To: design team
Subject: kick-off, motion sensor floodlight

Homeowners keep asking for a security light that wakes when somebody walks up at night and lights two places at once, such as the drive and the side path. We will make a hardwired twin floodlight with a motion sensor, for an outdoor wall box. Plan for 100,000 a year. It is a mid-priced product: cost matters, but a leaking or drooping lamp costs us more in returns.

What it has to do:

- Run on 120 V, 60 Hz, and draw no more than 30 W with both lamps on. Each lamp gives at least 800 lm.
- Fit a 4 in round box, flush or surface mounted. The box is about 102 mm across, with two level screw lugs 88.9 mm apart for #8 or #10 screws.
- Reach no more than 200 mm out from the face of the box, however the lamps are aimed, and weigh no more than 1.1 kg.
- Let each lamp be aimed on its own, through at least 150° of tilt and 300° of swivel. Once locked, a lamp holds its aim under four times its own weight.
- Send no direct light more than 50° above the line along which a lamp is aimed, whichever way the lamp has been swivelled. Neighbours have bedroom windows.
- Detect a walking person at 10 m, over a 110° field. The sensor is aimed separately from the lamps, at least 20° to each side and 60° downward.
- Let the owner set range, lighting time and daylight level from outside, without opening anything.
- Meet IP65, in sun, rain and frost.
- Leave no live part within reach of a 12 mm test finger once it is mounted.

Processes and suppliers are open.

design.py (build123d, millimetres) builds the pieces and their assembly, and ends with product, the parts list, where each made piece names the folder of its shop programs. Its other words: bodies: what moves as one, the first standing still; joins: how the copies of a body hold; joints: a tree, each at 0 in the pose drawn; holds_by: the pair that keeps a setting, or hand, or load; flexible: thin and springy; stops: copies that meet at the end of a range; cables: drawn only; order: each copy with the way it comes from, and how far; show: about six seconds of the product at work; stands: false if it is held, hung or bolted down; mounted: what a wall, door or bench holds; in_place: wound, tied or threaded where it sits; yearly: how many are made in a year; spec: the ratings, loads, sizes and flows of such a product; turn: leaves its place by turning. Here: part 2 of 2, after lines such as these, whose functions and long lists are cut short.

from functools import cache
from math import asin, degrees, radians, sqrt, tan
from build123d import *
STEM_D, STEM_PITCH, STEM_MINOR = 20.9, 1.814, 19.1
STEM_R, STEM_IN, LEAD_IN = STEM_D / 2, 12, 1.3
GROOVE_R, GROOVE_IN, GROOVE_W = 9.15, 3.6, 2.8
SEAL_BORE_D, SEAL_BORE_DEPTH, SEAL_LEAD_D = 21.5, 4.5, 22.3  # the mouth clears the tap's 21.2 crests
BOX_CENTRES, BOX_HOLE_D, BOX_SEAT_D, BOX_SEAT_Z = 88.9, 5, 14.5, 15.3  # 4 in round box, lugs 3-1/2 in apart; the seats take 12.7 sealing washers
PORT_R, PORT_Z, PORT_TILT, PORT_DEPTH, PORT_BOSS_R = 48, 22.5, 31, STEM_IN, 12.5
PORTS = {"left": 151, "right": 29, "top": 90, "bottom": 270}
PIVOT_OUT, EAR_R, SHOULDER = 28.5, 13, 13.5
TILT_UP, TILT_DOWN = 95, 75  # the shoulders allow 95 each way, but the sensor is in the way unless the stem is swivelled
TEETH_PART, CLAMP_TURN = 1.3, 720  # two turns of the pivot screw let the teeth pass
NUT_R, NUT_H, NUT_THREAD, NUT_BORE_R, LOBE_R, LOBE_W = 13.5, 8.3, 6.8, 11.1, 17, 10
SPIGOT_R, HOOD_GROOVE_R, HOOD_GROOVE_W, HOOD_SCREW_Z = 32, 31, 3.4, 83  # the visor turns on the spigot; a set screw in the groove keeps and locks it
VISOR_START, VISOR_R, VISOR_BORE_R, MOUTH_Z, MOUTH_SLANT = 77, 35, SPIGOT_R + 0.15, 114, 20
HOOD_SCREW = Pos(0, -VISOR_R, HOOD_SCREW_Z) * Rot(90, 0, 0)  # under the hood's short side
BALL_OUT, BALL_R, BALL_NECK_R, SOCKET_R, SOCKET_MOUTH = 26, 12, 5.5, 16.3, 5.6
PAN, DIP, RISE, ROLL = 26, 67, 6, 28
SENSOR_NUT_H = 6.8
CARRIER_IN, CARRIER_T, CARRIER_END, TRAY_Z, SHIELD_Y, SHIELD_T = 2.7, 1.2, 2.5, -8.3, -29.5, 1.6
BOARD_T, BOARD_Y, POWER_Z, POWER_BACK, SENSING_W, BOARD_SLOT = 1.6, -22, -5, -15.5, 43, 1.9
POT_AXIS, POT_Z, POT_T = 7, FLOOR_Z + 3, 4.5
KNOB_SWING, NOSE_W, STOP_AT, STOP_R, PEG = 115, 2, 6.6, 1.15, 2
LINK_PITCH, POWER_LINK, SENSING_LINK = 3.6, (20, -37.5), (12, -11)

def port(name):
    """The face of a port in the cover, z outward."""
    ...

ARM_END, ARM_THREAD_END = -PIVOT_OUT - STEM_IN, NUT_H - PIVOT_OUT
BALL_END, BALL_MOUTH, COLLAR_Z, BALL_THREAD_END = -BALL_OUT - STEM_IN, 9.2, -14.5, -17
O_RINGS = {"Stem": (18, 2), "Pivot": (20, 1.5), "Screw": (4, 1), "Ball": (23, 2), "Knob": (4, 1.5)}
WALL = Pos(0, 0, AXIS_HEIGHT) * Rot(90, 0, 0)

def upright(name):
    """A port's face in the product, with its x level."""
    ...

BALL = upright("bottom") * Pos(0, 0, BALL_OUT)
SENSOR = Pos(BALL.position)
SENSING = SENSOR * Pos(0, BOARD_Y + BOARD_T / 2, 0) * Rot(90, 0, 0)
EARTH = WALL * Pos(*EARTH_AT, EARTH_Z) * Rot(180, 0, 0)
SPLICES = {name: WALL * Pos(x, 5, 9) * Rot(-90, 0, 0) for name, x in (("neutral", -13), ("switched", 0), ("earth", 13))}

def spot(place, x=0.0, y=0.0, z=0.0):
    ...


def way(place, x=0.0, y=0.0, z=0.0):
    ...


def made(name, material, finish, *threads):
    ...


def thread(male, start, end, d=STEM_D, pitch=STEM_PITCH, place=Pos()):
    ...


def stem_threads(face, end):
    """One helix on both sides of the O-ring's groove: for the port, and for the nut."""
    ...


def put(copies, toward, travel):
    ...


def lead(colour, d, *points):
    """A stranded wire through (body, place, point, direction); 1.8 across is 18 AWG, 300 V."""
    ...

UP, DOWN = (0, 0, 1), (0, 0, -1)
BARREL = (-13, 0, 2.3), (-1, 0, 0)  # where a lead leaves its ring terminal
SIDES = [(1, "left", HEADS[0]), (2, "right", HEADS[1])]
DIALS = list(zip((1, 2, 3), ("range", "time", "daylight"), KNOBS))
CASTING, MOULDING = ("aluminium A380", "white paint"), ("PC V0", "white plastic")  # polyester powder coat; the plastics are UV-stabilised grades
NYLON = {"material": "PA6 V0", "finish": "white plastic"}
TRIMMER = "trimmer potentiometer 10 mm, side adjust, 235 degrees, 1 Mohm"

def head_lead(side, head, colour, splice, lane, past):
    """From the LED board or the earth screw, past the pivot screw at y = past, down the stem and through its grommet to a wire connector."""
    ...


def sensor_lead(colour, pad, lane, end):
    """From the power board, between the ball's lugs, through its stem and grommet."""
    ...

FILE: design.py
def head_joints(n, side, head):
    return [
        {"name": f"{side} swivel", "type": "screw", "pitch": STEM_PITCH, "on": "cover", "moves": f"{side} arm", "at": spot(head), "axis": way(head, z=1),
         "range": [-170, 170], "after": {f"{side} locknut": 180}, "holds_by": [f"Locknut-{n}", "Cover-1"]},  # no stop: the range is the twist that the leads bear
        {"name": f"{side} locknut", "type": "screw", "pitch": STEM_PITCH, "on": f"{side} arm", "moves": f"{side} nut", "at": spot(head), "axis": way(head, z=1),
         "range": [0, 180]},  # after swivelling it is run down to the port again, up to 170 either way
        {"name": f"{side} tilt", "type": "turn-slide", "on": f"{side} arm", "moves": f"{side} head", "at": spot(head), "axis": way(head, x=1),
         "range": {"slide": [0, TEETH_PART], "turn": [-TILT_UP, TILT_DOWN]}, "after": {f"{side} clamp": CLAMP_TURN, f"{side} tilt.slide": TEETH_PART}, "holds_by": [f"Head body-{n}", f"Knuckle arm-{n}"]},
        {"name": f"{side} clamp", "type": "screw", "pitch": 0.7, "on": f"{side} head", "moves": f"{side} screw", "at": spot(head), "axis": way(head, x=-1),
         "range": [0, CLAMP_TURN]},  # the screws have no stop and can be taken out
        {"name": f"{side} hood", "type": "hinge", "on": f"{side} head", "moves": f"{side} visor", "at": spot(head, z=HOOD_SCREW_Z), "axis": way(head, z=1),
         "after": {f"{side} hood lock": 180}, "holds_by": [f"Hood screw-{n}", f"Head body-{n}"]},
        {"name": f"{side} hood lock", "type": "screw", "pitch": 0.5, "on": f"{side} visor", "moves": f"{side} set screw", "at": spot(head * HOOD_SCREW), "axis": way(head, y=-1),
         "range": [0, 180]}]


def head_steps(n, side, head):
    front, back = way(head, z=1), way(head, z=-1)
    lamp = [f"Lock washer-{n}", f"Earth terminal-{n}", f"Earth screw-{n}", f"Heat plate-{n}", f"Thermal pad-{n}", f"LED board-{n}",
            f"Board screw-{2 * n - 1}, Board screw-{2 * n}", f"Reflector-{n}", f"@{side} pane", f"Retaining ring-{n}", f"Visor-{n}"]
    return [
        {"group": f"{side} stem", "steps": [{"put": [f"Knuckle arm-{n}"]}, put(f"Locknut-{n}", back, 25), put(f"Stem O-ring-{n}", back, 15)]},
        put(f"@{side} stem", front, 15),
        {"group": f"{side} pane", "steps": [{"put": [f"Window-{n}"]}, {"put": [f"Window gasket-{n}"], "in_place": "opened"}]},
        {"group": f"{side} lamp", "steps": [{"put": [f"Head body-{n}"]}, *[put(copies, front, 45) for copies in lamp],
                                            put(f"Hood screw-{n}", way(head, y=-1), 8), put(f"Pivot O-ring-{n}", way(head, x=-1), 15)]},
        put(f"@{side} lamp", way(head, x=1), 15), put(f"Screw O-ring-{n}", way(head, x=-1), 10), put(f"Pivot screw-{n}", way(head, x=-1), 22),
        put(f"Cable grommet-{n}", back, 30)]


product = {
    "name": "Twin-head LED floodlight with motion sensor",
    "yearly": 100000,
    "pieces": {
        **made("Cover", *CASTING, *[thread(False, -SEAL_BORE_DEPTH, -PORT_DEPTH, place=port(name)) for name in PORTS]),
        **made("Box gasket", "foam", "light grey foam"),  # self-adhesive closed-cell silicone foam
        **made("Knuckle arm", *CASTING, *stem_threads(-PIVOT_OUT, ARM_THREAD_END)),
        **made("Locknut", "zinc", "white paint", thread(False, 0, NUT_THREAD)),
        **made("Head body", *CASTING),
        **made("Cable grommet", "silicone", "black rubber"),
        **made("Heat plate", "aluminium 1050-H14", "aluminium"),
        **made("Thermal pad", "silicone", "grey rubber"),  # ceramic-filled, 3 W/mK and 4 kV
        **made("LED board", "FR4", "white"),
        **made("Reflector", *MOULDING),
        **made("Window gasket", "silicone", "light grey rubber"),
        **made("Visor", *CASTING, thread(False, 0, VISOR_BORE_R - VISOR_R, 3, 0.5, HOOD_SCREW)),
        **made("Sensor arm", "PBT-GF30 V0", "white plastic", *stem_threads(-BALL_OUT, BALL_THREAD_END)),
        **made("Sensor frame", *MOULDING),
        **made("Sensor cap", *MOULDING),
        **made("Lens carrier", *MOULDING),
        **made("Shell gasket", "silicone", "white rubber"),
        **made("Power board", "FR4", "green"),
        **made("Sensing board", "FR4", "green"),
        **made("Knob", *MOULDING),
        "Plug": {"bought": "nylon closure plug 1/2-14 NPSM, cross recess, grooved for an O-ring", **NYLON, "threads": [thread(True, -GROOVE_IN, -STEM_IN)]},
        "Sensor nut": {"bought": "ribbed nylon locknut 1/2-14 NPSM", **NYLON, "threads": [thread(False, 0, SENSOR_NUT_H)]},
        "Window": {"bought": "tempered glass disc 58 x 3", "material": "glass", "finish": "clear"},
        "Retaining ring": {"bought": "single-turn flat-wire retaining ring for a 60 bore, 4.5 x 0.8", "material": "stainless spring steel 301", "finish": "stainless steel", "flexible": True},
        "Lens": {"bought": "PIR Fresnel sheet 0.5 thick, 22 zones in 3 tiers, 130 degrees, 12 m, border corona-treated", "material": "HDPE", "finish": "#cfcfd0 plastic", "flexible": True},
        "Lens sealant": {"bought": "polyurethane adhesive sealant, UV-stable, 1 ml", "material": "rubber", "finish": "white rubber"},
        "Bung": {"bought": "round silicone cord 6, cut 5 long", "material": "silicone", "finish": "white rubber"},
        **{f"{name} O-ring": {"bought": f"ORING {bore}x{cord}", "material": "silicone", "finish": "black rubber"} for name, (bore, cord) in O_RINGS.items()},
        **{name: {"bought": size, "material": "stainless steel 304", "finish": "stainless steel"}
           for name, size in (("Pivot screw", "ISO7380 M4x16"),  # hexagon socket: an L key fits between knuckle and wall
                              ("Hood screw", "ISO4026 M3x4"), ("Board screw", "ISO7045 M3x8"), ("Earth screw", "ISO7045 M4x8"), ("Shell screw", "TAPPING 2.2x9.5"))},
        "Lock washer": {"bought": "toothed lock washer DIN 6798 A4.3", "material": "stainless steel 304", "finish": "stainless steel"},
        "Knob clip": {"bought": "toothed push-on retaining clip for a 2 mm shaft", "material": "stainless spring steel 301", "finish": "stainless steel"},
        "Lock pin": {"bought": "parallel pin, 3 across, 6 long", "material": "stainless steel 304", "finish": "stainless steel"},
        "Earth terminal": {"bought": "crimp ring terminal M4, 18 AWG", "material": "copper", "finish": "tin"},
        "Wire connector": {"bought": "twist-on wire connector 300 V, 4 x 18 AWG", "material": "PP V0", "finish": "orange plastic"},
        "Trimmer": {"bought": TRIMMER, "material": "PBT-GF30", "finish": "black plastic"},
        "Trimmer rotor": {"bought": TRIMMER, "material": "PA6", "finish": "white plastic"}},
    "bodies": {
        "cover": ["Cover-1"],
        **{f"{side} arm": [f"Knuckle arm-{n}", f"Stem O-ring-{n}", f"Screw O-ring-{n}", f"Cable grommet-{n}"] for n, side, _ in SIDES},
        **{f"{side} nut": [f"Locknut-{n}"] for n, side, _ in SIDES},
        **{f"{side} screw": [f"Pivot screw-{n}"] for n, side, _ in SIDES},
        **{f"{side} head": [f"{name}-{n}" for name in ("Head body", "Pivot O-ring", "Heat plate", "Thermal pad", "LED board", "Reflector", "Window gasket", "Window", "Retaining ring",
                                                        "Lock washer", "Earth terminal", "Earth screw")] + [f"Board screw-{2 * n - 1}", f"Board screw-{2 * n}"] for n, side, _ in SIDES},
        **{f"{side} visor": [f"Visor-{n}"] for n, side, _ in SIDES},
        **{f"{side} set screw": [f"Hood screw-{n}"] for n, side, _ in SIDES},
        "sensor": [f"{name}-1" for name in ("Sensor frame", "Sensor cap", "Lens", "Lens carrier", "Lens sealant", "Shell gasket", "Ball O-ring", "Power board", "Sensing board")]
        + ["Bung-1", "Bung-2"] + [f"Shell screw-{n}" for n in (1, 2, 3, 4)] + [f"{name}-{n}" for name in ("Trimmer", "Knob O-ring") for n in (1, 2, 3)],
        **{f"{dial} knob": [f"Knob-{n}", f"Knob clip-{n}", f"Trimmer rotor-{n}"] for n, dial, _ in DIALS}},
    "joins": [["Box gasket-1", "Cover-1", "glue"], ["Lens sealant-1", "Sensor frame-1", "glue"],
              *[[f"Cable grommet-{n}", stem, "press"] for n, stem in enumerate(("Knuckle arm-1", "Knuckle arm-2", "Sensor arm-1"), 1)],
              *[[f"Bung-{n}", "Sensor frame-1", "press"] for n in (1, 2)],
              ["Lock pin-1", "Cover-1", "press"],
              *[[f"Trimmer-{n}", "Sensing board-1", "solder"] for n in (1, 2, 3)],
              *[[f"Knob clip-{n}", f"Knob-{n}", "clamp"] for n in (1, 2, 3)]],
    "joints": [
        *[joint for side in SIDES for joint in head_joints(*side)],
        {"name": "aim", "type": "ball", "on": "cover", "moves": "sensor", "at": spot(SENSOR), "axis": [0, -1, 0],
         "range": {"tilt": [-PAN, PAN], "lean": [-DIP, RISE], "turn": [-ROLL, ROLL]}, "holds_by": ["Ball O-ring-1", "Sensor arm-1"]},
        *[{"name": dial, "type": "hinge", "on": "sensor", "moves": f"{dial} knob", "at": spot(SENSOR, *at, POT_Z), "axis": UP,
           "range": [-KNOB_SWING, KNOB_SWING], "holds_by": [f"Trimmer-{n}", f"Trimmer rotor-{n}"]} for n, dial, at in DIALS]],
    "stops": [*[{"joint": f"{side} tilt.turn", "at": -TILT_UP, "between": [f"Head body-{n}", f"Knuckle arm-{n}"]} for n, side, _ in SIDES],
              *[{"joint": "aim.turn", "at": end, "between": ["Sensor arm-1", "Sensor frame-1"]} for end in (-ROLL, ROLL)],
              *[{"joint": dial, "at": end, "between": [f"Knob-{n}", "Sensor frame-1"]} for n, dial, _ in DIALS for end in (-KNOB_SWING, KNOB_SWING)]],
    "cables": [
        *[head_lead(side, head, *wire) for _, side, head in SIDES for wire in (("black", "switched", 1, 6.4), ("green", "earth", 0, 4.6), ("white", "neutral", -1, -5.5))],
        sensor_lead("white", "neutral", -1, ("cover", SPLICES["neutral"], (0, 0, 7), UP)),
        sensor_lead("red", "switched", 1, ("cover", SPLICES["switched"], (0, 0, 7), UP)),
        sensor_lead("black", "live", 0, ("cover", WALL, (0, -12, -40), DOWN)),  # live, like the neutral and the earth below, ends in the wall box
        lead("white", 1.8, ("cover", SPLICES["neutral"], (0, 0, 7), DOWN), ("cover", WALL, (-13, -12, -40), DOWN)),
        lead("green", 1.8, ("cover", SPLICES["earth"], (0, 0, 7), DOWN), ("cover", WALL, (13, -12, -40), DOWN)),
        lead("green", 1.8, ("cover", EARTH, *BARREL), ("cover", SPLICES["earth"], (0, 0, 7), UP)),
        *[lead(colour, 1, ("sensor", SENSOR, (POWER_LINK[0] + k * LINK_PITCH, POWER_LINK[1], POWER_Z), DOWN),
               *[("sensor", SENSOR, (x + k * LINK_PITCH, y, TRAY_Z + 1.2), (0, 1, 0)) for x, y in ((POWER_LINK[0], POWER_LINK[1] + 2.5), (SENSING_LINK[0] + 2, SHIELD_Y + 0.5))],
               ("sensor", SENSING, (SENSING_LINK[0] + k * LINK_PITCH, SENSING_LINK[1], BOARD_T), DOWN)) for k, colour in ((-1, "blue"), (0, "orange"), (1, "grey"))]],
    "order": [
        {"put": ["Cover-1"]},  # the leads are soldered to the boards first, and fed through as the pieces go together
        {"group": "plug", "steps": [{"put": ["Plug-1"]}, put("Stem O-ring-3", way(upright("top"), z=-1), 15)]}, put("@plug", way(upright("top"), z=1), 15),
        {"group": "ball", "steps": [{"put": ["Sensor arm-1"]}, put("Sensor nut-1", way(BALL, z=-1), 25), put("Stem O-ring-4", way(BALL, z=-1), 15), put("Ball O-ring-1", [0, -1, 0], 15)]},
        put("@ball", way(BALL, z=1), 15), put("Lock pin-1", way(BALL, z=-1), 20),
        {"group": "controls", "steps": [{"put": ["Sensing board-1"]}, *[put(f"Trimmer-{n}, Trimmer rotor-{n}", [0, -1, 0], 10) for n in (1, 2, 3)]]},
        {"group": "frame", "steps": [{"put": ["Sensor frame-1"]}, put("Knob O-ring-1, Knob O-ring-2, Knob O-ring-3", UP, 45), put("@controls", UP, 45),
                                     put("Knob-1, Knob-2, Knob-3", DOWN, 15), {"put": [f"Knob clip-{n}" for n in (1, 2, 3)], "path": [[0, 0, 4], [0, -25, 0]]},
                                     put("Lens-1", UP, 45), put("Lens carrier-1", UP, 45), {"put": ["Lens sealant-1"], "in_place": "poured"},
                                     put("Power board-1", UP, 10), put("Shell gasket-1", UP, 10)]},
        put("@frame", DOWN, 20), {"put": ["Sensor cap-1"], "path": [[0, 0, 14], [0, -30, 0]]},
        put("Shell screw-1, Shell screw-2, Shell screw-3, Shell screw-4", DOWN, 55), put("Bung-1, Bung-2", DOWN, 10), put("Cable grommet-3", way(BALL, z=-1), 30),
        *[step for side in SIDES for step in head_steps(*side)],
        *[put(copies, [0, 1, 0], 25) for copies in ("Lock washer-3", "Earth terminal-3", "Earth screw-3", "Wire connector-1, Wire connector-2, Wire connector-3", "Box gasket-1")]],
    "show": [
        {"move": {"left clamp": CLAMP_TURN, "right clamp": CLAMP_TURN}, "seconds": 0.5}, {"move": {"left tilt.slide": TEETH_PART, "right tilt.slide": TEETH_PART}, "seconds": 0.2},
        {"move": {"left tilt.turn": 45, "right tilt.turn": 45}, "seconds": 1.2}, {"move": {"left tilt.slide": 0, "right tilt.slide": 0}, "seconds": 0.2},
        {"move": {"left clamp": 0, "right clamp": 0}, "seconds": 0.5}, {"move": {"aim.tilt": 18, "aim.lean": -35}, "seconds": 1},
        {"move": {"aim.tilt": -10, "aim.lean": -10, "time": 90}, "seconds": 1}, {"light": True, "seconds": 2}],
    "stands": False,
    "mounted": ["Cover-1"],
    "spec": {"volts": 120, "watts": 24, "ip": 65, "grams": 900, "mates": [["Cover-1", f"holes {BOX_CENTRES}"]]},
}
